**Background**

Small factories and laboratories want one collaborative robot arm to serve several machines and benches. They need a mobile chassis with a lifting column: a battery-driven base that finds its own way indoors, carries the arm to each station and sets it at working height. Aisles are narrow, and people walk in them.

**Goals**

- Carry 120 kg in all: 60 kg on the lift and 60 kg on the deck.
- Move the arm's mounting face from 530 mm or less to 1,000 mm or more above the floor, through the whole range within 6 s. Hold it there without power.
- Drive forwards and sideways at 1.3 m/s or more, and turn on the spot in a 1,000 mm aisle.
- Run for 4 h at an average of 250 W, on 48 V.

**Constraints**

- At most 600 mm wide whichever way it drives, 850 mm long, and 1,400 mm high with the lift down. At most 120 kg empty.
- Dry rooms with level floors, joints up to 5 mm and ramps up to 3°. All wheels should stay on the floor. If power fails, the chassis must stop without tipping and stay put.
- Arm bases have four M6 screws on a 110 mm circle or four M8 on 132 mm. The arm needs 48 V at 15 A, Ethernet and a stop circuit.
- Customers' deck fixtures clamp with standard slot 8 nuts.
- An emergency stop button, and a stop on contact in every direction of travel. The lift must not trap a finger (ISO 13854, ISO 13857).
- 100 a year, at a middle price: cost matters, but so does reliability.
- The maker is a small automation builder with its own assembly hall, and the usual regional suppliers of machining, casting, moulding, sheet metal, profiles, printing, composites, electronics and finishing.

**Design reasoning**

**1. What the brief asks of the structure**

I take 106 kg for the empty chassis, so 226 kg loaded. That is 226 × 9.81 / 4 = 554 N a wheel. On an uneven floor two diagonal wheels can carry everything, so the corners are sized for 1,110 N. The lift sees 600 N on the arm's axis.

A 3° ramp takes 226 × 9.81 × sin 3° = 116 N. With about 2 % rolling resistance, that makes 160 N.

**2. Moving sideways: four steered, driven wheels**

- Two driven wheels with castors turn on the spot, but can't step sideways to a bench.
- Roller (mecanum) wheels can, but they carry the load on small rollers that feel every floor joint.
- Four steered wheels do both on plain 170 mm tyres. They turn ±95°.

Track is 340 and wheelbase 494. With the wheels at 90°, the tyres reach 2 × (170 + 85) = 510 mm across, 10 more than the shell. Turning on the spot, the bumper's corners sweep a circle of about 851 mm.

Each wheel has its motor in the hub, round a fixed hollow axle. The ramp needs 160 × 0.085 / 4 = 3.4 N m a wheel, and the motor gives 11 N m. At 1,010°/s the chassis does 1.5 m/s. The wheel stands under its steering axis, so its vertical load puts no moment on the steering bearing.

**3. Turning a loaded wheel at standstill**

With the pressure spread over the 46 mm tyre, the mean lever is 11.5 mm. At a friction of 0.8 that takes 0.8 × 554 × 0.0115 = 5 N m, and twice that on two wheels. A flat 0.5 N m motor through a hollow 50:1 strain wave reducer gives 17 N m. The reducer's crossed roller bearing also carries the corner.

The hollow shaft takes the wheel cable up the steering axis. The cable has 552 mm to twist in: 95° / 0.552 m = 172° a metre, for a cable rated at 180°. That counts on an even twist through the bends: a cycling test has to show it, or the loop must grow.

**4. Springs that don't let the arm sway**

Four rigid wheels would rock on any floor. Two equal links, 90 long and 60 apart, keep each steering axis upright. The 487 N/mm spring stands 59 out on the lower link and leans 18°, so the wheel feels 487 × (59/90 × cos 18°)² = 189 N/mm.

Roll stiffness is 4 × 189,000 × 0.17² = 21,800 N m/rad. A side moment of 100 N m leans the chassis 0.26°, and a spring half as stiff would double that. The price is a hard ride: pressed in 0.6 mm when empty, the springs go slack after 0.6 / (59/90 × cos 18°) = 0.96 mm. The dampers therefore let the links droop 2°, or 90 × sin 2° = 3.1 mm, and a wheel over a hollow goes the rest of the way under its own 7 kg.

**5. A shelf that starts low: fixed column, outside shelf**

The deck lies at 360. A telescopic column on it would have 170 mm of closed height below the 530 limit. For 470 mm of stroke it would need three moving stages, even with no overlap. A shelf that runs down the outside of a fixed column starts at 471 and rises 670, to 1,141. The price is that the column always stands behind the arm and limits its swing.

- **Guides.** Two size 15 rails carry four blocks, 96 apart in height. The screw carries the weight 108 behind the arm's axis, so the guides take 600 × 0.108 = 65 N m, or about 340 N a block against 11.4 kN. Each 100 N m from an arm reaching out adds 520 N.
- **Screw.** A 20 × 5 ball screw on 1.27 N m gives 2π × 1.27 / 0.005 × 0.87 = 1,390 N. Load, carriage and shelf need about 640 N. A trapezoidal screw at 40 % efficiency would give only 640 N.
- **Motor.** In line below the screw, it would run into the battery. It stands behind the column instead, on a 1:1 belt, and turns at 1,800 rpm for 150 mm/s.
- **Brake.** The load turns the motor back with 640 × 0.005 / 2π = 0.5 N m. The brake holds 1.5 N m.

**6. Keeping fingers out**

The carriage comes out on both sides of the front cover. Rubber strips narrow these slots to 8 mm. Fully down, the shelf's hard edges stop 30 mm above the deck, and a soft lip fills most of the gap.

**7. A box between the wheels**

An 8 mm main plate, four cross bulkheads, two side plates and a 12 mm deck make a box 136 high inside. The links pivot in the bulkheads. The slot 8 rails stand right over the side plates for 300 of their 560 mm, so a load there doesn't bend the deck. The column's foot has eight M8 screws, and two gussets brace its back up to 892 above the floor.

The battery hangs under the main plate: 48 V × 24 Ah = 1,152 Wh.

**8. Making 100 a year**

- *Laser-cut aluminium 6061-T6:* frame plates, deck and shelf, with jig-drilled holes.
- *Milled 6061-T6:* steering housings, legs, links, carriage, and the column's foot and head. Their bearing seats and pivots need machining anyway, and no casting tool has to be paid for.
- *Extruded 6063-T6:* column, front cover and deck rails. A die is cheap, and gives the long sections their shape.
- *Turned:* rims, wheel covers, axles and pins (42CrMo4), spacers (brass), cable tubes and the battery's catch (stainless steel).
- *Folded steel sheet:* aprons, tray, cabinet, gussets.
- *Vacuum-formed ABS:* the shell, with 3° of draft on its upright band.
- *Sintered PA12:* the top cap.
- *Bought:* motors, reducers, encoders, bearings, dampers, guides, ball screw, battery, drives, safety relay, lidar, drag chain.

**9. Cables and stopping**

Power, stop circuit and Ethernet run through a drag chain to a socket under the shelf. Eight cables rise through one gland into the cabinet.

On a stop, the safety relay first tells computer and arm to brake. A second later it drops the drives' torque. The lift brake closes, and relays short the wheel motors.

**10. Assembly and service**

1. Screw bulkheads and side plates to the main plate.
2. Build hub wheels and steering units on the bench. Draw each wheel cable up its tube before the slit grommet goes on.
3. Pin links, dampers and steering units in place.
4. Fit drives, boards and harness, then the deck, rails and fuse hatch.
5. Fit aprons, tray, shell, battery with its catch, and skirts.
6. Build the column aside, stand it on its dowels, and add cabinet and gussets.
7. Fit shelf and drag chain. Set the steering zeros, and test stops and brake.

The fuses, except the battery's own, lie under a hatch with four screws. The belt is tightened through the cabinet's door. The battery slides out sideways behind a skirt. Beyond 218 mm its 12.5 kg would tip off the tray, so a flanged catch screwed under it runs in a slot of the tray and stops it at 180. Only there is the catch taken off.

**11. Check against the brief**

- Payload, 60 + 60 kg: met for the guides, screw and drives worked out above; the whole structure is to be load-tested.
- Lift range: met, 471 to 1,141 mm. Time: met, about 4.5 s plus ramps.
- Holding without power: missed if the belt breaks. The motor's brake holds the shelf, but it acts through the belt, and a broken belt would let the shelf run down. The ball screw needs its own spring-applied brake, tripped when screw and motor run out of step. Its place on the screw, its leads and the sensor for the screw's turns have to be worked out.
- Speed: met, 1.5 m/s. With the lift more than 100 mm up, I limit it to 0.3 m/s.
- Aisle: met, 851 mm.
- Run time: met by calculation with a new battery, 1,152 / 250 = 4.6 h. The 4 h take 87 % of its capacity. How long it keeps that has to be worked out from its maker's data, and a larger one fitted if that is too short.
- Size: met, 510 × 758 × 1,259 mm. With the lift up, the drag chain's loop rises to about 1,531 mm.
- Mass: met by estimate, 106 kg. That leaves 14 kg for the changes still open in this list, which are still to be weighed.
- Ramps: met for climbing, with 3.4 N m a wheel of the 5 N m that I allow with a loaded shelf. Crossing a ramp's edge at 45° lifts a wheel: the first climbs 340 × cos 45° × tan 3° = 13 mm before the next, and the suspension follows only 6 mm. The navigation must take these edges square.
- All wheels on 5 mm joints: met by calculation. With only 0.8 mm of droop, one wheel of the empty chassis could lift at about 4 × 0.79 = 3 mm. With 3.1 mm, the four springs take up 4 × 0.96 = 3.8 mm before one goes slack, and its wheel drops another 3.14 − 0.96 = 2.2 mm by itself: 6.0 mm in all, and about 5.5 mm at the front, which carries a tenth less. At the end of that way the wheel presses on the floor with only its own 70 N.
- Stopping without tipping: missed sideways by calculation, and still to be tested. The shorted motors brake with 4 × 11 / 0.085 = 518 N, or 3.1 m/s² with only the shelf loaded. Sideways, with the centre of mass at 0.55 m, tipping starts at 170/550 × 9.81 = 3.0 m/s². Spring-applied wheel brakes of 5 N m must replace the relays: 4 × 5 / 0.085 = 235 N, or 1.4 m/s². The hubs must make room for them, and the wheel cables for their leads.
- Staying put: missed on a ramp with straight wheels. There is no wheel brake, and the chassis creeps at an estimated 0.2 m/s. It parks with its wheels crossed. The new brakes would hold it, with 235 N against 116 N.
- Arm interfaces: met for both bolt circles, Ethernet and stop circuit. The 15 A isn't shown: the arm's fuse is of just 15 A, and fuses are run at about 80 % of their rating. One of 20 A must replace it, with cable and socket to suit. Both arms' flanges overhang the 118 mm shelf.
- Deck fixtures: met by size, and to be tested with standard nuts. The foot of a DIN 508 nut takes 6 mm and its neck 4 mm. A 12 mm rail would leave the slot only 2.5 mm high, so the rails are 17 mm high, with 7.5 mm under lips of 5 mm. The cabinet covers the rear of the deck rails, which leaves fixtures the front 330 mm.
- Stop button: met, on the cabinet's roof at 915 mm.
- Stop on contact: missed on the flanks and at the corners. The end edges suit only a creeping approach. The lidar is not safety-rated, and the cabinet hides about 43° behind it. Contact edges must run all round, and safety-rated scanners on two opposite corners must slow the chassis to what the edges can stop, at some cost in width and price. The 600 mm limit and the turn in the aisle must then be checked again.
- Finger traps: met under the shelf, with 30 mm where a finger needs 25 mm. The slots miss: a fingertip can still reach up to 20 mm into an 8 mm slot, and the carriage's arms run closer than that. A steel band in place of the front cover must close them, passing between the carriage's arms, which must stand wider for it. That and the drag chain are to be tested.
- Dry rooms: met; the open vents rule out wet ones.
- Price: not costed; the parts have to be quoted for 100 a year.
- Reliability: not shown. The buyer must be asked for hours and lift strokes a year, and the lives of belt, ball screw, wheel cables and bushes worked out from them.

Two more trade-offs:

- The slotted column is an open section. Each 10 N m of twist turns its free upper part by about 0.15°.
- At the motor's peak force, an overrun into the top buffers would load the column head's two screws close to their limit. I limit the drive's current to the motor's rated value over the whole stroke. That leaves 1,390 N, a third of the peak, where the lift needs 640 N.

The model that follows doesn't have the changes that are still open: the ball screw's own brake, the wheel brakes, the contact edges all round with their scanners, the steel band, and the arm's larger fuse. Its release waits for them all.

design.py (build123d, millimetres) builds the pieces and their assembly, and ends with product, the parts list, where each made piece names the folder of its shop programs. Its other words: bodies: what moves as one, the first standing still; joins: how the copies of a body hold; joints: a tree, each at 0 in the pose drawn; stops: copies that meet at the end of a range; loops: pins that close a linkage; couples: gears, screws, belts and cables; rolls: how it runs on the floor; springs: their two ends; cables: drawn only; order: each copy with the way it comes from, and how far; show: about six seconds of the product at work; along: threaded on before the wire is fixed; slings: cloth or cord fast to two bodies; carries: the load of its use; yearly: how many are made in a year; spec: the ratings, loads, sizes and flows of such a product; drives: what moves each axis; tools: tool points with their payload. Part 1 of 4:

FILE: design.py
"""Mobile chassis with lifting column: four steered and sprung hub wheels under a ball-screw lift."""
import math
from functools import cache

from build123d import *


PX, NX, PY, NY, PZ, NZ = (1, 0, 0), (-1, 0, 0), (0, 1, 0), (0, -1, 0), (0, 0, 1), (0, 0, -1)
SIDES = (-1, 1)
PITCH = {3: 0.5, 4: 0.7, 5: 0.8, 6: 1.0, 8: 1.25}  # ISO metric coarse
CLEAR = {3: 3.4, 4: 4.5, 5: 5.5, 6: 6.6, 8: 9.0}  # ISO 273 medium
CAP_HEAD = {3: 5.5, 4: 7.0, 5: 8.5, 6: 10.0, 8: 13.0}  # ISO 4762
KEY = {3: 2.5, 4: 3.0, 5: 4.0, 6: 5.0, 8: 6.0}
SUNK_HEAD = 2.24  # ISO 10642: head over thread
TIGHT, SLIP = -0.02, 0.02  # dowel holes and bearing seats, under and over size
LEAD_IN = 0.5


def cos(degrees):
    return math.cos(math.radians(degrees))


def sin(degrees):
    return math.sin(math.radians(degrees))


def tan(degrees):
    return math.tan(math.radians(degrees))


def ring_of(circle, count, start=0.0):
    """Points evenly spaced on a bolt circle."""
    return [(circle / 2 * cos(start + 360 * k / count), circle / 2 * sin(start + 360 * k / count)) for k in range(count)]


def four(x, y):
    """A point and its three mirror images."""
    return [(i * x, j * y) for i in SIDES for j in SIDES]


def level(points, z, origin=(0, 0)):
    return [(origin[0] + x, origin[1] + y, z) for x, y in points]


# ---- Running gear
TRACK, WHEELBASE = 340, 494
TYRE_D, TYRE_W, TREAD_NOTCHES = 170, 46, 30
AXLE_Z = TYRE_D / 2
STEER_RANGE, STEER_RATIO = 95, 50

# ---- Shell
SHELL_W, SHELL_L, SHELL_R, SHELL_WALL, SHELL_EDGE = 500, 738, 65, 3, 6
SHELL_DRAFT = 3  # the upright band leans in to leave its forming tool
SHELL_Z, BELT_LINE_Z, DECK_Z = 230, 298, 360
TOP_W, TOP_L, TOP_R = 438, 650, 45
NOSE_FACET, FLANK_FACET = (82, 141, 7), (120, 215, 5)  # half widths at the belt line and at the top, and depth
STRIPE_X, STRIPE_W, STRIPE_DEPTH = 160, 32, 1
STRIPES = [(-175, 50), (-80, 14), (0, 14), (80, 14), (175, 50)]  # y, length
VENT_X, VENT_W, VENT_L, END_VENT_YS, END_VENT_W, END_VENT_R = 138, 7, 150, (234, 290), 18, 3.4  # the end vents are wedges
SEAM_Z, SEAM_W, SEAM_DEPTH = BELT_LINE_Z - 2, 1.5, 0.8
LIGHT_Z, LIGHT_L, LIGHT_H, LIGHT_DOTS = 267, 90, 8, [(63, 6), (80, 3)]  # dots: x, diameter
LENS_L, LENS_H, LENS_T, LENS_SCREW_X, LIGHT_GAP = 196, 22, 8, 91, 3
POST_D, POSTS = 20, four(190, 141)

# ---- Frame
PLATE_W, PLATE_L, PLATE_T, PLATE_Z, PLATE_CORNER, WHEEL_WELL_R = 472, 712, 8, 204, 53, 80
FLOOR_Z = PLATE_Z + PLATE_T
DECK_W, DECK_L, DECK_T, DECK_R = 252, 610, 12, 8
UNDER_DECK_Z = DECK_Z - DECK_T
WEB_T, WEB_H = 10, UNDER_DECK_Z - FLOOR_Z
BULKHEAD_W, BULKHEAD_GAP = 136, 74
BULKHEAD_YS = [i * WHEELBASE / 2 + j * (BULKHEAD_GAP + WEB_T) / 2 for i in SIDES for j in SIDES]
BULKHEAD_FOOT_X, BULKHEAD_DOWEL_X, BULKHEAD_HEAD_X, CABLE_WAY_ZS = 38, 56, 59, (262, 308)
SIDE_PLATE_L, SIDE_PLATE_SCREWS = 300, (-110, 0, 110)
RAIL_X, RAIL_L, RAIL_W, RAIL_H, RAIL_FLOOR, RAIL_END_SCREWS = 109, 560, 30, 17, 4.5, (-240, 240)
SLOT_MOUTH, SLOT_W, SLOT_LIP = 8.2, 16, 5  # T-slot 8, for DIN 508 nuts: foot 6 high, neck 4
HATCH_Y, HATCH_W, HATCH_L, HATCH_T, HATCH_R, HATCH_LEDGE, HATCH_PLAY, HATCH_SCREWS = -130, 182, 132, 4, 8, 8, 0.5, four(84, 59)  # over the fuses
PLUGS, PLUG_HOLE = [(-70, -170), (70, -170)], 16  # without them, their holes lift the hatch
GROMMETS = {"Lid grommet": (5.4, 8.5, 6), "Tube grommet": (9, 12, 6), "Edge grommet": (3.5, 7, 10), "Bulkhead grommet": (25, 28, 10),
            "Chain grommet": (13, 16, 1.5), "Rib grommet": (13, 15, 10)}  # bore, hole, wall
LID_HOLE, TUBE_BORE, EDGE_HOLE, BULKHEAD_HOLE, CHAIN_HOLE, RIB_HOLE = (hole for _, hole, _ in GROMMETS.values())
DECK_GLAND, DECK_GLAND_D = (0, 240), 32
BATTERY_WAY, BATTERY_SOCKET_ZS = (220, -45), (20, 40)
GUARD_T, GUARD_W, GUARD_FLANGE, GUARD_YS, GUARD_Z, GUARD_SCREWS = 1.5, 76, 25, (-56, 194), 323.5, [(side * 55, y) for side in SIDES for y in (0, 132)]

# ---- Underbody
SHEET_T, SHEET_R, APRON_T, APRON_R = 2, 2, 3, 3
APRON_TOP_Z, APRON_Z, ARCH_Z, FLAP_ZS, BAND_Z, ARCH_X, APRON_END_Y = 236, 124, 188, (156, 170), 202, 134, 130
APRON_NOTCH = 8  # behind the shell's rim, the tops of the side bands end short, so that the apron goes into the vise
APRON_WINDOW = (123, 164, 12, 18)  # x, z, width, height
LOUVRE_W, LOUVRE_TOP_Z, LOUVRES, FACET_LOUVRES = 3, 200, [(97, 148), (120, 178)], [(15, 180), (33, 176)]  # x, or the way along the corner facet, and the lower end
APRON_SCREW_XS, APRON_SCREW_Y, SKIRT_SCREW_YS = (-150, -50, 50, 150), 152, (-100, 0, 100)
EDGE_SCREW_Z = PLATE_Z + PLATE_T / 2
TRAY_L, TRAY_W, TRAY_Z, TRAY_FLANGE_W, TRAY_SCREWS = 436, 246, 116, 308, four(120, 141)
TRAY_STOP_W, TRAY_STOP_H, TRAY_RELIEF = 110, 45, 4  # a reversed battery meets the stop with its handle
BATTERY_SIZE, BATTERY_SCREWS = (380, 244, 76), [(150, -70), (150, 70)]
CATCH_RUN, CATCH_NECK, CATCH_FLANGE = 180, (9, SHEET_T + 0.5), (18, 1)  # under the battery's middle, it stops the battery before it tips off the tray
CHARGE_Y, CHARGE_Z, CHARGE_HOLE, STRAP_L, STRAP_HOLE = -90, 156, 30, 40, 5  # the battery's charging socket, behind a tethered cap in the right skirt
BUMPER_L, BUMPER_H, BUMPER_T, BUMPER_SCREW_XS, BUMPER_WAY_X, SAFETY_EDGE_T = 386, 20, 8, (-110, 0, 110), 50, 12

# ---- Suspension. A corner has its origin on the floor under the steering axis, with x outboard.
LINK_L, LINK_W, LINK_T, LINK_FORK, LINK_FORK_X = 90, 71.6, 20, 42.4, 15
KNUCKLE_X, LINK_ZS = -60, (232, 292)
PIVOT_X = KNUCKLE_X - LINK_L
DROOP, BUMP, FORK_LEAD = 2, 10, 1  # degrees of the links; the lead-in of every fork
PIN_D, PIN_PLAY, PIN_HEAD, CLIP_PLAY, BUSH_D, BUSH_L = 10, 0.04, (14, 3), 0.4, 12, 12
INNER_GRIP, OUTER_GRIP = BULKHEAD_GAP + 2 * WEB_T, LINK_W
DAMPER_AT, DAMPER_L, DAMPER_LEAN, DAMPER_EYE_W, DAMPER_EYE_D = 59, 105, 18, 22, 14
SPRING_D, SPRING_FREE, SPRING_SAG = 40, 64, 0.6  # ISO 10243, 487 N/mm: stiff enough in roll for the raised load
DAMPER_SEATS = (17, 17 + SPRING_FREE - SPRING_SAG)
DAMPER_FOOT = (PIVOT_X + DAMPER_AT, LINK_ZS[0])
DAMPER_HEAD = (DAMPER_FOOT[0] - DAMPER_L * sin(DAMPER_LEAN), DAMPER_FOOT[1] + DAMPER_L * cos(DAMPER_LEAN))
SPACER_D, SPACER_BORE, SPACER_SPIGOT_L = 16, PIN_D + 0.1, 10
SPACER_LS = ((LINK_FORK - DAMPER_EYE_W) / 2 - 0.2, (BULKHEAD_GAP - DAMPER_EYE_W) / 2 - 0.2)


def damper_stroke(angle):
    """How far the damper closes when the links rise by this angle."""
    return DAMPER_L - math.dist(DAMPER_HEAD, (PIVOT_X + DAMPER_AT * cos(angle), LINK_ZS[0] + DAMPER_AT * sin(angle)))


# ---- Steering: hollow strain wave unit size 20 and frameless motor 60 x 10
GEAR_OD, GEAR_FLANGE_T, GEAR_BODY_D, GEAR_DEPTH, GEAR_OUT_Z, GEAR_IN_Z = 95, 8, 74, 25.5, 19, 31.5
GEAR_OUT_D, GEAR_SHAFT_D, GEAR_IN_D, GEAR_BORE, GEAR_PILOT_D, GEAR_PILOT_DEPTH, PILOT_PLAY = 62, 26, 34, 21, 36, 3, 0.03
GEAR_SCREWS, OUTPUT_SCREWS, OUTPUT_DOWEL, INPUT_SCREWS = ring_of(84, 12, 15), ring_of(50, 8, 22.5), (25, 0), ring_of(27.5, 6)
OUTPUT_Z = 202
SEAT_Z = OUTPUT_Z + GEAR_OUT_Z
HOUSING_BASE_H, BARREL_D, BARREL_H, TONGUE_W, TONGUE_T, HOUSING_FILLET = 32, 72, 61, 40, 24, 9
STATOR_D, STATOR_BORE, STATOR_L, STATOR_Z, ROTOR_BORE, ROTOR_L = 60, 43, 10, 39, 33, 14
ROTOR_Z, HUB_TOP_Z = STATOR_Z - 2, 52.5
STOPS = [(56 * cos(48), side * 56 * sin(48)) for side in SIDES]
STOP_D, STOP_L, STOP_DEPTH = 8, 40, 14
LID_T, LID_SCREWS, LID_WAY, READER_SCREWS = 6, ring_of(65, 4, 45), (0, 25), [(37.5, -14), (37.5, 14)]
LID_TOP_Z = SEAT_Z + BARREL_H + LID_T
ENCODER_D, ENCODER_BORE, ENCODER_H, ENCODER_COLLAR, ENCODER_SET_Z, READER_H = 40.7, 15, 20, 2, 16, 12  # the ring stands on the tube's bearing, clear of the lid's grommet
TUBE_D, TUBE_SPIGOT_D, TUBE_MOUTH, TUBE_TOP_Z, TUBE_BEARING = 18, 16, (14.6, 3), LID_TOP_Z + ENCODER_H + 1, (15, 24, 5)
WHEEL_CABLE_D = 8  # torsion cable for 180 degrees a metre: three cores of 1.5 mm2 and nine screened signal cores; its plug, 11 across, passes the leg's notch and the tube
FLANGE_T, FLANGE_RECESS, FLANGE_SPIGOT_H, FLANGE_WAY_DEPTH, WAY_W, WAY_X = 25, 2, 2.5, 15, WHEEL_CABLE_D + 1, -54
OUTPUT_SINK, LEG_SINK = FLANGE_T - 11, FLANGE_T - 10
LEG_X, LEG_T, LEG_W, LEG_TOP_Z, LEG_WAY_DEPTH, LEG_NOTCH = -46, 30, 50, OUTPUT_Z - FLANGE_T, 21, TUBE_BORE
LEG_SCREWS, LEG_DOWELS, CLAMP_T, CLAMP_GAP = four(7, 16), [(0, -21), (0, 21)], 10, 0.5
SMALL_DOWEL, SMALL_DOWEL_DEPTH = (4, 12), 7
WAY_COVER_XS, WAY_COVER_W, WAY_COVER_T, WAY_COVER_SCREWS = (LEG_X + LEG_T / 2 + 0.5, 12), 32, 3, [(-13, -10), (-13, 10)]

# ---- Hub wheel; inside. Along its axle, outboard from the middle of the tyre.
AXLE_D, AXLE_FLAT, AXLE_BORE, AXLE_COLLAR_D, AXLE_END, AXLE_SHOULDER = 19, 7.5, 10, 24, -67, LEG_X + LEG_T / 2
AXLE_BORE_L, AXLE_SLOTS, AXLE_SLOT_W, BUNG_AT, BUNG_L = 68, [(-57, -34), (-9.5, 3)], WHEEL_CABLE_D + 0.5, -28, 12
KEY_W, KEY_L, KEY_AT, KEY_FLOOR, KEYWAY_TOP = 6, 14, 11.5, 7.5, 13.8  # DIN 6885 A 6 x 6 x 14; floor and top from the axis
INNER_BEARING, OUTER_BEARING, INNER_BEARING_AT, OUTER_BEARING_AT = (20, 42, 12), (15, 32, 9), -23, 21
RIM_D, RIM_HALF, RIM_LIP_D, RIM_WALL, HUB_CAP_D, HUB_CAP_AT = 142, 21, 148, 4, 84, 34
MAGNET_D, MAGNET_BORE, WHEEL_STATOR_D, WHEEL_STATOR_BORE, STACK, STATOR_HUB = 124, 113.4, 112, 22, (-12, 16), (4, 19)
COVER_SCREWS, COVER_BOSS_D, SEAL = ring_of(133, 6), 52, (20, 35, 7)

# ---- Column
COLUMN_W, COLUMN_BACK_Y, COLUMN_FRONT_Y, COLUMN_BACK_T, COLUMN_WALL = 110, 50, -41, 10, 4
COLUMN_Z, COLUMN_TOP_Z, STROKE = 385, 1230, 670
GUIDE_SEAT_Y, SEAT_STRIP_W, SEAT_STOCK = COLUMN_BACK_Y - COLUMN_BACK_T, 16, 1.5  # the seats of rails and sensors are milled into the extrusion
COLUMN_PORTS, FOOT_SINK, HEAD_SINK = [(-48, 42), (0, 45), (48, 42)], 12, 6.5
COLUMN_DOWELS, DOWEL, DOWEL_DEPTH = [(-35, 44.5), (35, 44.5)], (6, 16), 9  # they line up foot and head with the rails
COVER_W, COVER_FLAT_W, COVER_Y, COVER_T, COVER_FALL, COVER_SCREW_X = 92, 62, -58, 3, 3, 22
STRIP_W, STRIP_T = 8, 3
HEAD_T, CAP_EDGE_H, CAP_H, CAP_SCREWS = 18, 5, 11, [(x, y - 8) for x, y in four(40, 30)]
HEAD_TOP_Z = COLUMN_TOP_Z + HEAD_T
COVER_Z, COVER_SCREW_ZS = DECK_Z + 2, (DECK_Z + 12, COLUMN_TOP_Z + HEAD_T / 2)
GUIDE_X, GUIDE_Z, GUIDE_L, GUIDE_H, GUIDE_PITCH, BLOCK_SPREAD, BLOCK_SCREWS = 24, 388, 840, 28, 60, 48, four(13, 13)  # profile rail 15
GUIDE_HOLES = [GUIDE_PITCH * (k + 0.5) for k in range(GUIDE_L // GUIDE_PITCH)]
SEAT_XS = (-GUIDE_X, 0, GUIDE_X - (SEAT_STRIP_W - 15) / 2)  # the right rail lies against its seat's outer shoulder, and the left one is set parallel to it
SCREW_Y, SCREW_D, SCREW_LEAD, NUT_D, NUT_FLANGE_T = -28, 20, 5, 36, 10  # ball screw 20 x 5
NUT_SCREWS = [(23.5 * cos(a), 23.5 * sin(a)) for a in (0, 45, 135, 180, 225, 315)]
THRUST_BEARING, TOP_BEARING_Z, JOURNAL_END_Z, LOCK_SPACER_L = (15, 35, 11), COLUMN_TOP_Z + 8, 350, 3
THRUST_Z = COLUMN_Z - 2 * THRUST_BEARING[2]
RETAINER_T, RETAINER_SCREWS = 3, four(24, 10)
BUFFERS, BUFFER_D, BUFFER_H = [(-30, 6), (30, 6)], 15, 10
FOOT_W, FOOT_T, FOOT_STEP_Y, FOOT_BACK_Y = 170, 15, 53, 205
FOOT_SCREWS, FOOT_DOWELS = [(side * 62, y) for side in SIDES for y in (80, 115, 150, 185)], [(-74, 132), (74, 132)]
PULLEY_TEETH, BELT_PITCH, BELT_L, BELT_W, PULLEY_L, PULLEY_HUB_L = 24, 5, 450, 15, 20, 6  # HTD 5M
PULLEY_D = PULLEY_TEETH * BELT_PITCH / math.pi - 1.14
BELT_SPAN = (BELT_L - PULLEY_TEETH * BELT_PITCH) / 2
PULLEY_Z, BELT_Z = JOURNAL_END_Z - PULLEY_L, JOURNAL_END_Z - PULLEY_L / 2
PULLEY_SEATS = {"Screw": (12, 4, 2.5, 1.8), "Motor": (14, 5, 3, 2.3)}  # shaft, and DIN 6885: key, depth in the shaft, depth in the hub
PULLEY_KEY_L, END_WASHER = 14, (4.3, 20, 1.5)
MOTOR_Y, MOTOR_Z, MOTOR_W, MOTOR_L, MOTOR_PILOT, MOTOR_SCREWS = SCREW_Y + BELT_SPAN, DECK_Z, 60, 165, 50, ring_of(70, 4, 45)
BELT_TRAVEL = (-9, 3)  # slid in, the motor lets the belt pass the pulleys' flanges
SLIDE_T, SLIDE_W, SLIDE_YS, SLIDE_SCREWS = 5, 96, (-37, 33), four(41, 24)  # the motor's plate, from the motor's axis
SLIDE_TAB_W, SLIDE_TAB_Y, SLIDE_TAB_H, DRAW_SCREW_X, DRAW_SCREW_Z = 62, 45, 23, 24, 9.5

# ---- Carriage and arm shelf
CARRIAGE_Z, CARRIAGE_L, CARRIAGE_W, CARRIAGE_T, BOSS_L, BOSS_Y = 470, 160, 93, 12, 50, -51
CARRIAGE_BACK_Y = GUIDE_SEAT_Y - GUIDE_H
WING_XS, WING_YS, WING_ROOT_T, WING_SCREW_X, WING_SCREW_ZS = (47.5, 60), (-45, -60), 5, 54, (402, 426, 450)
SHELF_Z, SHELF_W, SHELF_L, SHELF_R = 461, 118, 136, 10
FACE_W, FACE_Z, FACE_SHOULDER_Z = 134, CARRIAGE_Z - CARRIAGE_L / 2, 438  # fully down, all hard edges stay 30 above the deck (ISO 13854: 25 for a finger)
LIP_H, LIP_FOOT_T, LIP_T = 24, 2, 1.5  # a soft lip carries the face on down, and folds away from a finger
RIB_X, RIB_L, RIB_H, RIB_SCREW_YS, RIB_SCREW_ZS, RIB_WAY = 43, 105, SHELF_Z - FACE_Z, (-116, -152), (415, 435), (-88, 447)
ARM_Y, ARM_SCREWS = -136, {6: ring_of(110, 4, 45), 8: ring_of(132, 4, 45)}  # the bases of 3 kg and 5 kg collaborative arms (UR3e, UR5e)
SOCKET_Z, SOCKET_SIZE, SOCKET_BARREL, SOCKET_SCREWS = 436, (34, 40, 28), (20, -6, 10), [(-12, 14), (12, -14)]  # barrel: diameter, height from the middle, length
CHAIN_X, CHAIN_W, CHAIN_T, CHAIN_R, CHAIN_PITCH, CHAIN_Y, CHAIN_TOP_Z = 75, 34, 20, 38, 15, -50, 1196
CHAIN_END_ZS, CHAIN_SCREW_X, CHAIN_SCREW_DZS, BRACKET_T = (510, 945), 86, (8, 22), 3
CHAIN_ARM_SCREWS, CHAIN_ANCHOR_SCREWS = [(-52.5, 414), (-52.5, 438)], [(20, 908), (20, 928)]  # y, z
SENSOR_ZS, FLAG_D, FLAG_L = (CARRIAGE_Z, CARRIAGE_Z + STROKE), 8, 13
SENSOR_LEAD_D, LEAD_CLIP_ZS = 3, (960, 1020, 1080)

# ---- Cabinet
CABINET_W, CABINET_L, CABINET_TOP_Z, CABINET_T, CABINET_R, CABINET_RETURN, CABINET_SLOT = 242, 220, 915, 1.5, 3, 26, 24
CABINET_BACK_Y, CABINET_Z = COLUMN_BACK_Y + CABINET_L, DECK_Z + RAIL_H
ROOF_T = 2
CABINET_SCREWS = [(side * x, z) for side in SIDES for x, z in ((70, 402), (65, 434), (65, 626), (65, 672), (65, 772), (65, 872))]
BRACE_SCREWS = [(side * 37, z) for side in SIDES for z in (420, 560, 700, 840)]
BUTTON_Y, BUTTON_ZS, STOP_BUTTON_Y = 130, (808, 838), 200  # on and off, and reset
SENSOR_WAY_ZS, CHAIN_WAY = (CARRIAGE_Z + 60, 903), (81, 902)
DOOR_SCREWS, FAN_Z, FAN_SCREWS = [(side * 105, z) for side in SIDES for z in (400, 645, 890)], 800, four(25, 25)
GUSSET_T, GUSSET_X, GUSSET_TOP_Z = 4, 85, 892
GUSSET_Y = COLUMN_BACK_Y + CABINET_T
PANEL_T, PANEL_W, PANEL_ZS, PANEL_STANDOFF, PANEL_SCREWS = 5, 152, (570, 892), 12, [(side * 52, z) for side in SIDES for z in (580, 884)]
PANEL_Y, STANDOFF_D = GUSSET_Y + GUSSET_T + PANEL_STANDOFF, 7.1

# ---- Lidar
LIDAR_Y, LIDAR_D, LIDAR_LEVELS, LIDAR_SCREWS = -256, 68, (9, 42, 52), ring_of(50, 3, 90)
SEAT_W, SEAT_H, SEAT_ROOF, SEAT_SCREWS, LIDAR_WAY = 88, 30, 6, four(38, 24), 14

# ---- Electrical units: length, width, height, and the middle of each copy on its plate
UNIT_FOOT_T = 3
BASE_UNITS = {"Corner drive": ((76, 118, 34), four(168, 63)), "Brake relay": ((44, 30, 28), four(150, 147)),
              "24 V converter": ((74, 74, 32), [(-52, 75)]), "12 V converter": ((74, 74, 32), [(52, 75)]),
              "Contactor": ((70, 44, 56), [(-62, -170)]), "Precharge unit": ((44, 44, 24), [(0, -170)]), "Fuse block": ((56, 44, 34), [(62, -170)]),
              "Brake chopper": ((80, 72, 36), [(-54, 158)]), "Inertial unit": ((56, 36, 20), [(56, 166)])}
CABINET_UNITS = {"Computer": ((140, 100, 58), [(0, 640)]), "Lift drive": ((118, 76, 34), [(0, 735)]),
                 "Network switch": ((66, 92, 30), [(-36, 826)]), "Safety relay": ((56, 92, 70), [(36, 826)])}
BOARD_T, BOARD_STANDOFF = 1.6, 10
BOARDS = {"Motion board": ((120, 70), (0, -10)), "Power board": ((160, 80), (0, -100))}
PLUG_TOP, PLUG_INSET = UNIT_FOOT_T + 14, 6
POWER_INLETS, POWER_PITCH, MOTION_PITCH, PLUG_ROW_Y, LIGHT_PLUG = {"plus": (-14, -27), "minus": (14, -27)}, 20, 20, 27, (52, 4)
POWER_POSTS, LUG_Z = [(0, -27), (0, -4)], FLOOR_Z + BOARD_STANDOFF + BOARD_T + 10.5  # the main leads' ring lugs lie on top of the terminals
POWER_OUTLETS = {name: (POWER_PITCH * (k - 3), PLUG_ROW_Y) for k, name in enumerate(("front left", "rear left", "chopper", "lift", "arm", "rear right", "front right"))}
MOTION_PLUGS = {name: (MOTION_PITCH * (k - 2), side * PLUG_ROW_Y) for side, row in ((1, ("left drives", "computer", "stop loop", "inertial unit", "right drives")),
                (-1, ("rear edge", "front edge", "light", "contactor", "supply"))) for k, name in enumerate(row)}


def unit_screws(size):
    """The two screws of a unit, in opposite corners of its foot."""
    return [(side * (size[0] / 2 - 5), side * (size[1] / 2 - 5)) for side in SIDES]


def board_screws(name):
    """One in each corner; the power board has more, between its terminals and behind its fuses."""
    (length, width), _ = BOARDS[name]
    return four(length / 2 - 5, width / 2 - 5) + POWER_POSTS * (name == "Power board")


# ================================================================ features

DOWNWARD = (Align.CENTER, Align.CENTER, Align.MAX)


def on(point, out=PZ):
    """A place on a face, with its z axis pointing out of the face."""
    return Plane(origin=point, z_dir=out).location


def block(xs, ys, zs, mode=Mode.ADD):
    with Locations(tuple(sum(span) / 2 for span in (xs, ys, zs))):
        Box(*(abs(b - a) for a, b in (xs, ys, zs)), mode=mode)


def disc(d, z0, z1, mode=Mode.ADD):
    with Locations((0, 0, (z0 + z1) / 2)):
        Cylinder(d / 2, abs(z1 - z0), mode=mode)


def drilled(points, out, d, depth):
    with Locations(*[on(p, out) for p in points]):
        Cylinder(d / 2, depth, align=DOWNWARD, mode=Mode.SUBTRACT)


def tapped(points, out, m, depth):
    """A blind thread, drilled three pitches deeper."""
    drilled(points, out, m, depth)
    drilled(points, out, m - PITCH[m], depth + 3 * PITCH[m])


def led_in(points, out, d, size=LEAD_IN):
    with Locations(*[on(p, out) for p in points]):
        Cone(d / 2, d / 2 + size, size, align=DOWNWARD, mode=Mode.SUBTRACT)


def reamed(points, out, d, depth):
    drilled(points, out, d, depth)
    led_in(points, out, d)


def dowel_seats(points, out, d, depth, along_y=False):
    """A reamed hole that places a piece, and a slot toward it that only clocks the piece."""
    reamed(points[:1], out, d + SLIP, depth)
    with BuildSketch(Plane(origin=points[1], x_dir=PY if along_y else PX, z_dir=out)) as slot:
        SlotOverall(1.5 * d, d + 3 * SLIP)
    extrude(slot.sketch, amount=-depth, mode=Mode.SUBTRACT)


def counterbored(points, out, m, sink, through):
    drilled(points, out, CLEAR[m], through)
    drilled(points, out, CAP_HEAD[m] + 1, sink)


def countersunk(points, out, m, through):
    drilled(points, out, CLEAR[m], through)
    led_in(points, out, CLEAR[m], (SUNK_HEAD * m - CLEAR[m]) / 2)


def outline(points, plane=Plane.XY, radii=None):
    """A closed sketch; radii maps the number of a corner to its fillet."""
    with BuildSketch() as sketch:
        with BuildLine():
            Polyline(*points, close=True)
        make_face()
        for k, r in (radii or {}).items():
            fillet(sketch.vertices().sort_by_distance((*points[k], 0))[0], r)
    return plane * sketch.sketch


def both_halves(right):
    """A symmetric outline from its right half."""
    return [*right, *[(-x, y) for x, y in reversed(right) if x]]


def folded(points, t, r, plane=Plane.XY):
    """The section of a sheet whose inside follows the points and which lies to their right, with bends of radius r."""
    points = [Vector(p) for p in points]
    ways = [(b - a).normalized() for a, b in zip(points, points[1:])]
    rights = [Vector(w.Y, -w.X) for w in ways]
    mitres = [rights[0], *[(a + b) / (1 + a.dot(b)) for a, b in zip(rights, rights[1:])], rights[-1]]
    corners = [*points, *[p + m * t for p, m in zip(points, mitres)][::-1]]
    radii = {}
    for k, (a, b) in enumerate(zip(ways, ways[1:]), 1):
        radii[k], radii[len(corners) - 1 - k] = (r, r + t) if a.cross(b).Z > 0 else (r + t, r)
    return outline([(p.X, p.Y) for p in corners], plane, radii)


def section(points):
    """The half section of a round piece, from (diameter, z) points."""
    return outline([(d / 2, z) for d, z in points], Plane.XZ)


# ================================================================ shell and underbody

BAND_FALL = (BELT_LINE_Z - SHELL_Z) * tan(SHELL_DRAFT)
NOSE_LEAN, FLANK_LEAN = (math.degrees(math.atan2((low - top) / 2 - BAND_FALL, DECK_Z - BELT_LINE_Z)) for low, top in ((SHELL_L, TOP_L), (SHELL_W, TOP_W)))
LIGHT_PLANE = Plane(origin=(0, -SHELL_L / 2 + (LIGHT_Z - SHELL_Z) * tan(SHELL_DRAFT), LIGHT_Z), x_dir=PX, z_dir=(0, -cos(SHELL_DRAFT), sin(SHELL_DRAFT)))


def creases(solid):
    """The edges at which two faces meet at an angle."""
    normals = {}
    for face in solid.faces():
        for edge in face.edges():
            normals.setdefault(edge, []).append(face.normal_at(edge.position_at(0.5)))
    return [edge for edge, both in normals.items() if both[0].get_angle(both[-1]) > 3]


@cache
def shell_body(wall, below=0):
    """The shell as a solid, set in by wall and carried on below its rim."""
    knee = wall * tan((NOSE_LEAN + FLANK_LEAN) / 4)
    rim, belt = wall - below * tan(SHELL_DRAFT), wall + BAND_FALL - knee * tan(SHELL_DRAFT)
    nose, flank = (wall * tan(45 - lean / 2) for lean in (NOSE_LEAN, FLANK_LEAN))
    with BuildPart() as body:
        for z, w, l, r in ((SHELL_Z - below, SHELL_W - 2 * rim, SHELL_L - 2 * rim, SHELL_R - rim),
                           (BELT_LINE_Z - knee, SHELL_W - 2 * belt, SHELL_L - 2 * belt, SHELL_R - belt),
                           (DECK_Z - wall, TOP_W - 2 * flank, TOP_L - 2 * nose, TOP_R - flank)):
            with BuildSketch(Plane.XY.offset(z)):
                RectangleRounded(w, l, r)
        loft(ruled=True)
        for turn, reach, lean, (low, high, depth) in [(k, SHELL_L, NOSE_LEAN, NOSE_FACET) for k in (0, 180)] + [(k, SHELL_W, FLANK_LEAN, FLANK_FACET) for k in (90, 270)]:
            slope = Rot(0, 0, turn) * Plane(origin=(0, BAND_FALL - reach / 2, BELT_LINE_Z), x_dir=PX, z_dir=(0, -cos(lean), sin(lean))).location
            spread = (high - low) * cos(lean) / (DECK_Z - BELT_LINE_Z)
            facets = []
            for height in (-depth - wall, 6):  # a sunk facet with walls at 45 degrees
                grow = (height + wall * math.sqrt(2)) * math.hypot(1, spread)
                facets.append(outline(both_halves([(low + grow + s * spread, s) for s in (-30, 100)]), Plane(slope).offset(height)))
            facet = loft(facets, mode=Mode.PRIVATE)
            floor = facet.faces().sort_by(SortBy.AREA)[-2]
            add(facet.fillet(SHELL_EDGE - SHELL_WALL + wall, [e for e in floor.edges() if abs(e.tangent_at(0.5).Z) > 0.1]), mode=Mode.SUBTRACT)
        fillet([e for e in creases(body.part) if e.center().Z > SHELL_Z + 1], SHELL_EDGE - wall)
    return body.part


def light_windows(play):
    with BuildSketch() as windows:
        SlotOverall(LIGHT_L + play, LIGHT_H + play)
        for x, d in LIGHT_DOTS:
            with Locations((-x, 0), (x, 0)):
                Circle((d + play) / 2)
    return windows.sketch


def vents():
    inner, (near, far) = VENT_X - VENT_W / 2, END_VENT_YS
    with BuildSketch() as slots:
        with Locations((-VENT_X, 0), (VENT_X, 0)):
            SlotOverall(VENT_L, VENT_W, rotation=90)
        for i, j in four(1, 1):
            wedge = [(i * x, j * y) for x, y in ((inner, near), (inner + VENT_W, near), (inner + END_VENT_W, far), (inner, far))]
            add(outline(wedge[::i * j], radii=dict.fromkeys(range(4), END_VENT_R)))
    return slots.sketch


SEAM_INSET = BAND_FALL + SEAM_DEPTH


@cache
def make_shell():
    with BuildPart() as shell:
        add(shell_body(0))
        add(shell_body(SHELL_WALL, 5), mode=Mode.SUBTRACT)
        with BuildSketch(Plane.XY.offset(DECK_Z)):
            RectangleRounded(DECK_W + 2, DECK_L + 2, DECK_R + 1)
            add(vents())
        extrude(amount=-2 * SHELL_WALL, mode=Mode.SUBTRACT)
        with BuildSketch(Plane.XY.offset(SEAM_Z)):  # the seam along the belt line
            Rectangle(SHELL_W + 10, SHELL_L + 10)
            RectangleRounded(SHELL_W - 2 * SEAM_INSET, SHELL_L - 2 * SEAM_INSET, SHELL_R - SEAM_INSET, mode=Mode.SUBTRACT)
        extrude(amount=SEAM_W, mode=Mode.SUBTRACT)
        with BuildSketch(Plane.XY.offset(DECK_Z)):
            for y, length in STRIPES:
                with Locations((-STRIPE_X, y), (STRIPE_X, y)):
                    RectangleRounded(STRIPE_W, length, 4)
        extrude(amount=-STRIPE_DEPTH, mode=Mode.SUBTRACT)
        extrude(LIGHT_PLANE * light_windows(0.5), amount=2 * SHELL_WALL, both=True, mode=Mode.SUBTRACT)
    return shell.part


@cache
def make_shell_post():
    with BuildPart() as post:
        disc(POST_D, 0, DECK_Z - SHELL_WALL - FLOOR_Z)
        drilled([(0, 0, 0)], NZ, 6, 14)  # heat-set insert M5
    return post.part


@cache
def make_light_lens():
    with BuildPart() as lens:
        with BuildSketch():
            RectangleRounded(LENS_L, LENS_H, 3)
        extrude(amount=-LENS_T)
        extrude(light_windows(0), amount=SHELL_WALL)
        drilled([(side * LENS_SCREW_X, 0, 0) for side in SIDES], PZ, 3, LENS_T)
    return lens.part


@cache
def make_apron():
    x, y = PLATE_W / 2, PLATE_L / 2
    facet = PLATE_CORNER * math.sqrt(2)
    with BuildPart() as apron:
        path = [(-x, -APRON_END_Y), (-x, PLATE_CORNER - y), (PLATE_CORNER - x, -y), (x - PLATE_CORNER, -y), (x, PLATE_CORNER - y), (x, -APRON_END_Y)]
        extrude(folded(path, APRON_T, APRON_R, Plane.XY.offset(APRON_Z)), amount=APRON_TOP_Z - APRON_Z, dir=PZ)
        for side in SIDES:
            block((side * ARCH_X, side * (x - PLATE_CORNER)), (-y - 5, -y + 5), (APRON_Z, ARCH_Z), Mode.SUBTRACT)
            block((side * (x - 5), side * (x + 5)), (PLATE_CORNER - y, 0), (APRON_Z, BAND_Z), Mode.SUBTRACT)
            block((side * (x - 5), side * (x + 5)), (-APRON_END_Y - APRON_NOTCH, 0), (SHELL_Z, APRON_TOP_Z), Mode.SUBTRACT)
            with Locations(Location((side * (x - PLATE_CORNER), -y, 0), (0, 0, 90 - side * 45))):  # steps and louvres of the corner facet
                for start, end, top in ((-5, 9, ARCH_Z), (0, facet, FLAP_ZS[0]), (facet / 2, facet, FLAP_ZS[1]), (facet - 9, facet + 5, BAND_Z)):
                    block((start, end), (-8, 8), (APRON_Z, top), Mode.SUBTRACT)
                for u, low in FACET_LOUVRES:
                    block((u - LOUVRE_W / 2, u + LOUVRE_W / 2), (-8, 8), (low, LOUVRE_TOP_Z), Mode.SUBTRACT)
            for u, low in LOUVRES:
                block((side * u - LOUVRE_W / 2, side * u + LOUVRE_W / 2), (-y - 5, -y + 5), (low, LOUVRE_TOP_Z), Mode.SUBTRACT)
            wx, wz, ww, wh = APRON_WINDOW
            block((side * wx - ww / 2, side * wx + ww / 2), (-y - 5, -y + 5), (wz - wh / 2, wz + wh / 2), Mode.SUBTRACT)
            drilled([(side * x, -APRON_SCREW_Y, EDGE_SCREW_Z)], (-side, 0, 0), CLEAR[4], APRON_T)
        drilled([(u, -y, EDGE_SCREW_Z) for u in APRON_SCREW_XS] + [(u, -y, APRON_Z + BUMPER_H / 2) for u in BUMPER_SCREW_XS], PY, CLEAR[4], APRON_T)
        drilled([(BUMPER_WAY_X, -y, APRON_Z + BUMPER_H / 2)], PY, EDGE_HOLE, APRON_T)
    return apron.part


@cache
def make_side_skirt():
    with BuildPart() as skirt:
        with BuildSketch(Plane.YZ):
            with Locations((0, (TRAY_Z + APRON_TOP_Z) / 2)):
                RectangleRounded(2 * APRON_END_Y - 4, APRON_TOP_Z - TRAY_Z, 6)
        extrude(amount=SHEET_T)
        drilled([(0, y, EDGE_SCREW_Z) for y in SKIRT_SCREW_YS], NX, CLEAR[4], SHEET_T)
        drilled([(0, CHARGE_Y, CHARGE_Z)], NX, CHARGE_HOLE, SHEET_T)
        drilled([(0, CHARGE_Y + STRAP_L, CHARGE_Z)], NX, STRAP_HOLE, SHEET_T)
    return skirt.part


@cache
def make_battery_tray():
    floor, w, f, stop = TRAY_Z + SHEET_T, TRAY_W / 2, TRAY_FLANGE_W / 2, -BATTERY_SIZE[0] / 2
    with BuildPart() as tray:
        extrude(folded([(-f, PLATE_Z), (-w, PLATE_Z), (-w, floor), (w, floor), (w, PLATE_Z), (f, PLATE_Z)], SHEET_T, SHEET_R, Plane.YZ), amount=TRAY_L / 2, both=True)
        block((-TRAY_L, stop + 3 * SHEET_R), [s * (TRAY_STOP_W / 2 + TRAY_RELIEF) for s in SIDES], (TRAY_Z, floor), Mode.SUBTRACT)
        extrude(folded([(stop, floor + TRAY_STOP_H), (stop, floor), (stop + 4 * SHEET_R, floor)], SHEET_T, SHEET_R, Plane.XZ), amount=TRAY_STOP_W / 2, both=True)
        drilled(level(TRAY_SCREWS + POSTS, PLATE_Z), PZ, CLEAR[5] + 1, SHEET_T)
        with BuildSketch(Plane.XY.offset(floor)):  # the stop sets the battery's threads over these, and the slots take its side play
            with Locations(*BATTERY_SCREWS):
                SlotOverall(CLEAR[6] + 2.6, CLEAR[6] + 0.6, rotation=90)
            with Locations((CATCH_RUN / 2 - 1, 0)):  # the battery's catch runs here
                SlotOverall(CATCH_RUN + 2 + CATCH_NECK[0], CATCH_NECK[0] + 2.6)
        extrude(amount=-SHEET_T, mode=Mode.SUBTRACT)
    return tray.part


@cache
def make_battery_catch():
    (neck, long), (flange, thick), bore = CATCH_NECK, CATCH_FLANGE, CLEAR[6]
    with BuildPart() as catch:
        revolve(section([(bore, 0), (neck, 0), (neck, -long), (flange, -long), (flange, -long - thick), (bore, -long - thick)]), Axis.Z)
    return catch.part


@cache
def make_bumper_bar():
    with BuildPart() as bar:
        block((-BUMPER_L / 2, BUMPER_L / 2), (-BUMPER_T, 0), (-BUMPER_H / 2, BUMPER_H / 2))
        drilled([(x, 0, 0) for x in BUMPER_SCREW_XS], PY, 4, BUMPER_T)
        drilled([(BUMPER_WAY_X, 0, 0)], PY, EDGE_HOLE, BUMPER_T)
    return bar.part


# ================================================================ frame

@cache
def make_main_plate():
    x, y, c = PLATE_W / 2, PLATE_L / 2, PLATE_CORNER + 2
    with BuildPart() as plate:
        with BuildSketch():
            add(outline(both_halves([(x - c, -y), (x, c - y), (x, y - c), (x - c, y)])))
            with Locations(*four(TRACK / 2 + 50, WHEELBASE / 2)):
                SlotCenterToCenter(100, 2 * WHEEL_WELL_R, mode=Mode.SUBTRACT)
            with Locations((0, -WHEELBASE / 2), (0, WHEELBASE / 2)):
                RectangleRounded(120, 50, 12, mode=Mode.SUBTRACT)
            with Locations(BATTERY_WAY):
                SlotOverall(36, 16, rotation=90, mode=Mode.SUBTRACT)
            with Locations(*[(BULKHEAD_DOWEL_X, v) for v in BULKHEAD_YS]):  # a bulkhead's second dowel only clocks it
                SlotOverall(12, 6.2, mode=Mode.SUBTRACT)
        extrude(amount=PLATE_T)
        drilled([(s * BULKHEAD_FOOT_X, v, 0) for s in SIDES for v in BULKHEAD_YS] + [(s * RAIL_X, v, 0) for s in SIDES for v in SIDE_PLATE_SCREWS], NZ, CLEAR[6], PLATE_T)
        reamed([(-BULKHEAD_DOWEL_X, v, PLATE_T) for v in BULKHEAD_YS], PZ, 6 + SLIP, PLATE_T)
        drilled(level(POSTS, 0), NZ, CLEAR[5], PLATE_T)
        drilled(level(TRAY_SCREWS, 0), NZ, 5, PLATE_T)
        drilled([p for size, spots in BASE_UNITS.values() for spot in spots for p in level(unit_screws(size), 0, spot)], NZ, 4, PLATE_T)
        drilled([p for name, (_, spot) in BOARDS.items() for p in level(board_screws(name), 0, spot)], NZ, 3, PLATE_T)
        for side in SIDES:
            tapped([(u, side * y, PLATE_T / 2) for u in APRON_SCREW_XS], (0, side, 0), 4, 10)
            tapped([(side * x, v, PLATE_T / 2) for v in (*SKIRT_SCREW_YS, -APRON_SCREW_Y, APRON_SCREW_Y)], (side, 0, 0), 4, 10)
    return plate.part


@cache
def make_bulkhead():
    with BuildPart() as plate:
        block((-BULKHEAD_W / 2, BULKHEAD_W / 2), (-WEB_T / 2, WEB_T / 2), (0, WEB_H))
        chamfer(plate.edges().filter_by(Axis.Z), FORK_LEAD)
        drilled([(0, WEB_T / 2, z - FLOOR_Z) for z in CABLE_WAY_ZS], PY, BULKHEAD_HOLE, WEB_T)
        pivots = [(s * (TRACK / 2 + x), z - FLOOR_Z) for s in SIDES for x, z in (*[(PIVOT_X, z) for z in LINK_ZS], DAMPER_HEAD)]
        reamed([(x, WEB_T / 2, z) for x, z in pivots], PY, PIN_D + SLIP, WEB_T)
        led_in([(x, -WEB_T / 2, z) for x, z in pivots], NY, PIN_D + SLIP)
        tapped([(s * BULKHEAD_FOOT_X, 0, 0) for s in SIDES], NZ, 6, 14)
        tapped([(s * BULKHEAD_HEAD_X, 0, WEB_H) for s in SIDES], PZ, 6, 15)
        reamed([(s * BULKHEAD_DOWEL_X, 0, 0) for s in SIDES], NZ, 6 + TIGHT, 10)
    return plate.part


@cache
def make_side_plate():
    with BuildPart() as plate:
        with BuildSketch(Plane.YZ):
            with Locations((0, WEB_H / 2)):
                RectangleRounded(SIDE_PLATE_L, WEB_H, 3)
            with Locations((-68, WEB_H / 2), (68, WEB_H / 2)):
                RectangleRounded(108, 88, 20, mode=Mode.SUBTRACT)
        extrude(amount=WEB_T / 2, both=True)
        tapped([(0, y, 0) for y in SIDE_PLATE_SCREWS], NZ, 6, 14)
        tapped([(0, y, WEB_H) for y in SIDE_PLATE_SCREWS], PZ, 6, 14)
    return plate.part


def slid(ys, play):
    """Where a stretch of the motor's plate can get to."""
    return MOTOR_Y + ys[0] + BELT_TRAVEL[0] - play, MOTOR_Y + ys[1] + BELT_TRAVEL[1] + play


@cache
def make_deck_plate():
    front, back = slid((SLIDE_YS[0], SLIDE_TAB_Y + SLIDE_T), 2)
    with BuildPart() as deck:
        with BuildSketch():
            RectangleRounded(DECK_W, DECK_L, DECK_R)
            with Locations((0, SCREW_Y + BELT_SPAN / 2)):  # the lift's belt runs here
                SlotCenterToCenter(BELT_SPAN, 50, rotation=90, mode=Mode.SUBTRACT)
            with Locations((0, (front + back) / 2)):
                RectangleRounded(SLIDE_W + 4, back - front, 6, mode=Mode.SUBTRACT)
            with Locations((0, HATCH_Y)):
                RectangleRounded(HATCH_W - 2 * HATCH_LEDGE, HATCH_L - 2 * HATCH_LEDGE, 2 * HATCH_R, mode=Mode.SUBTRACT)
        extrude(amount=-DECK_T)
        with BuildSketch():  # the hatch lies flush in this rebate
            with Locations((0, HATCH_Y)):
                RectangleRounded(HATCH_W, HATCH_L, HATCH_R)
        extrude(amount=-HATCH_T, mode=Mode.SUBTRACT)
        drilled(level(HATCH_SCREWS, 0, (0, HATCH_Y)), PZ, 4, DECK_T)
        countersunk([(s * BULKHEAD_HEAD_X, y, 0) for s in SIDES for y in BULKHEAD_YS], PZ, 6, DECK_T)
        drilled([(s * RAIL_X, y, 0) for s in SIDES for y in SIDE_PLATE_SCREWS], PZ, CLEAR[6], DECK_T)
        drilled([(s * RAIL_X, y, 0) for s in SIDES for y in RAIL_END_SCREWS], PZ, 6, DECK_T)
        drilled(level(FOOT_SCREWS, 0), PZ, 8, DECK_T)
        drilled(level(GUARD_SCREWS, 0), PZ, 4, DECK_T)
        reamed(level(FOOT_DOWELS, 0), PZ, 8 + TIGHT, DECK_T)
        drilled(level(SEAT_SCREWS, 0, (0, LIDAR_Y)), PZ, CLEAR[4], DECK_T)
        for points, d in (([DECK_GLAND], DECK_GLAND_D), ([(0, LIDAR_Y)], LIDAR_WAY)):
            drilled(level(points, 0), PZ, d, DECK_T)
    return deck.part


@cache
def make_fuse_hatch():
    with BuildPart() as hatch:
        with BuildSketch():
            RectangleRounded(HATCH_W - 2 * HATCH_PLAY, HATCH_L - 2 * HATCH_PLAY, HATCH_R - HATCH_PLAY)
        extrude(amount=-HATCH_T)
        countersunk(level(HATCH_SCREWS, 0), PZ, 4, HATCH_T)
        drilled(level(PLUGS, 0, (0, -HATCH_Y)), PZ, PLUG_HOLE + 0.2, HATCH_T)
    return hatch.part


@cache
def make_belt_guard():
    t, x, (front, back), top = GUARD_T, GUARD_W / 2, GUARD_YS, UNDER_DECK_Z
    with BuildPart() as guard:
        across = [(-x - GUARD_FLANGE, top), (-x, top), (-x, GUARD_Z), (x, GUARD_Z), (x, top), (x + GUARD_FLANGE, top)]
        extrude(folded(across, t, t, Plane.XZ.offset(-front - 4)), amount=back - front - 8, dir=PY)
        extrude(folded([(front, top - 2), (front, GUARD_Z), (back, GUARD_Z), (back, top - 2)], t, t, Plane.YZ), amount=x - 4, both=True)
        drilled(level(GUARD_SCREWS, top), PZ, CLEAR[4] + 1, t)
    return guard.part


RAIL_SECTION = both_halves([(RAIL_W / 2, 0), (RAIL_W / 2, RAIL_H - 1), (RAIL_W / 2 - 1, RAIL_H), (SLOT_MOUTH / 2, RAIL_H), (SLOT_MOUTH / 2, RAIL_H - SLOT_LIP),
                            (SLOT_W / 2, RAIL_H - SLOT_LIP), (SLOT_W / 2, RAIL_FLOOR)])


@cache
def make_deck_rail():
    with BuildPart() as rail:
        extrude(outline(RAIL_SECTION, Plane.XZ), amount=RAIL_L / 2, both=True)
        countersunk([(0, y, RAIL_FLOOR) for y in SIDE_PLATE_SCREWS + RAIL_END_SCREWS], PZ, 6, RAIL_FLOOR)
        drilled([(0, y, RAIL_H) for y in SIDE_PLATE_SCREWS + RAIL_END_SCREWS], PZ, 14, SLOT_LIP + 1)
    return rail.part


@cache
def make_lidar_seat():
    with BuildPart() as seat:
        with BuildSketch():
            RectangleRounded(SEAT_W, SEAT_W, 5)
        extrude(amount=SEAT_H)
        disc(LIDAR_D + 4, 0, SEAT_H - SEAT_ROOF, Mode.SUBTRACT)
        drilled([(0, 0, SEAT_H)], PZ, LIDAR_WAY, SEAT_ROOF)
        drilled(level(LIDAR_SCREWS, SEAT_H), PZ, CLEAR[3], SEAT_ROOF)
        tapped(level(SEAT_SCREWS, 0), NZ, 4, 10)
    return seat.part


# ================================================================ suspension and steering

LINK_BORES = ((0, BUSH_D), (DAMPER_AT, PIN_D + SLIP), (LINK_L, PIN_D + SLIP))


@cache
def make_link():
    with BuildPart() as link:
        with BuildSketch(Plane.XZ):
            with Locations((LINK_L / 2, 0)):
                SlotCenterToCenter(LINK_L, LINK_T)
        extrude(amount=LINK_W / 2, both=True)
        with BuildSketch():
            with Locations((LINK_FORK_X + LINK_L, 0)):
                RectangleRounded(2 * LINK_L, LINK_FORK, 9)
            tip, half = LINK_L + LINK_T / 2, LINK_FORK / 2
            Polygon((tip - 2 * FORK_LEAD, half), (tip - 2 * FORK_LEAD, -half), (tip, -half - FORK_LEAD), (tip, half + FORK_LEAD), align=None)
        extrude(amount=LINK_T, both=True, mode=Mode.SUBTRACT)
        for x, d in LINK_BORES:
            reamed([(x, LINK_W / 2, 0)], PY, d, LINK_W)
            led_in([(x, -LINK_W / 2, 0)], NY, d)
    return link.part


def pin(grip):
    d, (head, high), groove = PIN_D - PIN_PLAY, PIN_HEAD, -grip - CLIP_PLAY
    with BuildPart() as part:  # the groove takes a DIN 6799 clip 8
        revolve(section([(0, high), (head - 1, high), (head, high - 0.5), (head, 0), (d, 0), (d, groove), (8, groove), (8, groove - 1.3), (d, groove - 1.3),
                         (d, groove - 3.6), (d - 2, groove - 4.6), (0, groove - 4.6)]), Axis.Z)
    return part.part


@cache
def make_inner_pin():
    return pin(INNER_GRIP)


@cache
def make_outer_pin():
    return pin(OUTER_GRIP)


def sleeve(bore, outer, length):
    with BuildPart() as part:
        disc(outer, 0, length)
        disc(bore, 0, length, Mode.SUBTRACT)
    return part.part


def eye_spacer(length):
    """Its spigot is pressed into the damper's eye, and it turns on the pin."""
    spigot, low = DAMPER_EYE_D + 0.04, -SPACER_SPIGOT_L
    with BuildPart() as spacer:
        revolve(section([(SPACER_BORE, low), (spigot - 2 * LEAD_IN, low), (spigot, low + LEAD_IN), (spigot, 0), (SPACER_D, 0), (SPACER_D, length - FORK_LEAD),
                         (SPACER_D - 2 * FORK_LEAD, length), (SPACER_BORE + 2 * LEAD_IN, length), (SPACER_BORE, length - LEAD_IN)]), Axis.Z)
    return spacer.part


@cache
def make_short_spacer():
    return eye_spacer(SPACER_LS[0])


@cache
def make_long_spacer():
    return eye_spacer(SPACER_LS[1])

@cache
def make_steering_housing():
    back = KNUCKLE_X - TONGUE_T / 2
    with BuildPart() as housing:
        for d, ears, height in ((GEAR_OD, STOPS, HOUSING_BASE_H), (BARREL_D, [], BARREL_H)):
            with BuildSketch() as plan:
                Circle(d / 2)
                with Locations((back / 2, 0)):
                    RectangleRounded(-back, TONGUE_W, 2)
                for x, y in ears:
                    with Locations((x / 2, y / 2)):
                        SlotCenterToCenter(math.hypot(x, y), 2 * STOP_D, rotation=math.degrees(math.atan2(y, x)))
                fillet([v for v in plan.vertices() if abs(math.hypot(v.X, v.Y) - d / 2) < 0.01 and abs(v.Y) > 1], HOUSING_FILLET)
            extrude(amount=height)
        with BuildSketch():
            with Locations((KNUCKLE_X, 0)):
                RectangleRounded(TONGUE_T, TONGUE_W, 2)
        extrude(amount=LINK_ZS[1] - SEAT_Z + TONGUE_T / 2)
        reamed([(0, 0, 0)], NZ, GEAR_BODY_D + SLIP, GEAR_DEPTH + 0.5)
        disc(STATOR_D + 0.05, 0, STATOR_Z + STATOR_L, Mode.SUBTRACT)
        disc(STATOR_D - 2, 0, BARREL_H, Mode.SUBTRACT)
        tapped(level(GEAR_SCREWS, 0), NZ, 3, 9)
        tapped(level(LID_SCREWS, BARREL_H), PZ, 3, 7)
        reamed(level(STOPS, 0), NZ, STOP_D + TIGHT, STOP_DEPTH)
        reamed([(KNUCKLE_X, TONGUE_W / 2, z - SEAT_Z) for z in LINK_ZS], PY, BUSH_D, TONGUE_W)
    return housing.part


@cache
def make_steering_lid():
    with BuildPart() as lid:
        with BuildSketch() as plan:
            Circle(BARREL_D / 2)
            with Locations((24, 0)):
                RectangleRounded(48, 40, 4)
            fillet([v for v in plan.vertices() if abs(math.hypot(v.X, v.Y) - BARREL_D / 2) < 0.01 and abs(v.Y) > 1], HOUSING_FILLET)
        extrude(amount=LID_T)
        reamed([(0, 0, LID_T)], PZ, TUBE_BEARING[1] + TIGHT, TUBE_BEARING[2])
        drilled([(0, 0, 0)], NZ, TUBE_BEARING[1] - 2, LID_T)
        drilled(level([LID_WAY], 0), NZ, LID_HOLE, LID_T)
        drilled(level(LID_SCREWS, 0), NZ, CLEAR[3], LID_T)
        drilled(level(READER_SCREWS, 0), NZ, 3, LID_T)
    return lid.part


@cache
def make_rotor_hub():
    seat, pilot, low = ROTOR_BORE - 0.03, GEAR_IN_D + 0.03, GEAR_IN_Z - 3
    with BuildPart() as hub:
        revolve(section([(pilot + 1, low), (39, low), (40, low + 0.5), (40, ROTOR_Z), (seat, ROTOR_Z), (seat, HUB_TOP_Z - 0.3), (seat - 0.6, HUB_TOP_Z), (GEAR_BORE, HUB_TOP_Z),
                         (GEAR_BORE, GEAR_IN_Z), (pilot, GEAR_IN_Z), (pilot, low + 0.5)]), Axis.Z)
        drilled(level(INPUT_SCREWS, HUB_TOP_Z), PZ, 3.2, HUB_TOP_Z - GEAR_IN_Z)
    return hub.part


@cache
def make_cable_tube():
    low, seat, step, top = LEG_TOP_Z + FLANGE_WAY_DEPTH, OUTPUT_Z - FLANGE_RECESS, LID_TOP_Z - LID_T - 1, TUBE_TOP_Z
    spigot, neck, (mouth, deep) = TUBE_SPIGOT_D + 0.05, ENCODER_BORE - 0.02, TUBE_MOUTH
    with BuildPart() as tube:
        revolve(section([(mouth, low), (spigot - 0.6, low), (spigot, low + 0.5), (spigot, seat), (TUBE_D, seat), (TUBE_D, step), (neck, step),
                         (neck, top - 0.5), (neck - 1, top), (TUBE_BORE, top), (TUBE_BORE, low + deep)]), Axis.Z)
    return tube.part


@cache
def make_steering_flange():
    tail = LEG_X - LEG_T / 2
    with BuildPart() as flange:
        with BuildSketch() as plan:
            Circle(GEAR_OUT_D / 2)
            with Locations((tail / 2, 0)):
                RectangleRounded(-tail, LEG_W, 2)
            fillet([v for v in plan.vertices() if abs(math.hypot(v.X, v.Y) - GEAR_OUT_D / 2) < 0.01 and abs(v.Y) > 1], HOUSING_FILLET)
        extrude(amount=FLANGE_T)
        pilot, top = GEAR_PILOT_D - PILOT_PLAY, FLANGE_T + FLANGE_SPIGOT_H  # the spigot centres it in the reducer's output, and a dowel clocks it
        revolve(section([(0, FLANGE_T), (pilot, FLANGE_T), (pilot, top - LEAD_IN), (pilot - 2 * LEAD_IN, top), (0, top)]), Axis.Z)
        reamed(level([OUTPUT_DOWEL], FLANGE_T), PZ, SMALL_DOWEL[0] + TIGHT, SMALL_DOWEL_DEPTH)
        disc(GEAR_SHAFT_D + 2, FLANGE_T - FLANGE_RECESS, top, Mode.SUBTRACT)
        reamed([(0, 0, FLANGE_T - FLANGE_RECESS)], PZ, TUBE_SPIGOT_D, FLANGE_T)
        with BuildSketch():  # the wheel cable's way
            with Locations(((WAY_X + WAY_W / 2) / 2, 0)):
                SlotCenterToCenter(-WAY_X - WAY_W / 2, WAY_W)
        extrude(amount=FLANGE_WAY_DEPTH, mode=Mode.SUBTRACT)
        counterbored(level(OUTPUT_SCREWS, 0), NZ, 4, OUTPUT_SINK, FLANGE_T)
        counterbored(level(LEG_SCREWS, FLANGE_T, (LEG_X, 0)), PZ, 6, LEG_SINK, FLANGE_T)
        dowel_seats(level(LEG_DOWELS, 0, (LEG_X, 0)), NZ, SMALL_DOWEL[0], SMALL_DOWEL_DEPTH, along_y=True)
        tapped(level(WAY_COVER_SCREWS, 0), NZ, 3, 7)
    return flange.part


@cache
def make_cable_cover():
    with BuildPart() as cover:
        with BuildSketch():
            with Locations((sum(WAY_COVER_XS) / 2, 0)):
                RectangleRounded(WAY_COVER_XS[1] - WAY_COVER_XS[0], WAY_COVER_W, 4)
        extrude(amount=-WAY_COVER_T)
        countersunk(level(WAY_COVER_SCREWS, -WAY_COVER_T), NZ, 3, WAY_COVER_T)
    return cover.part
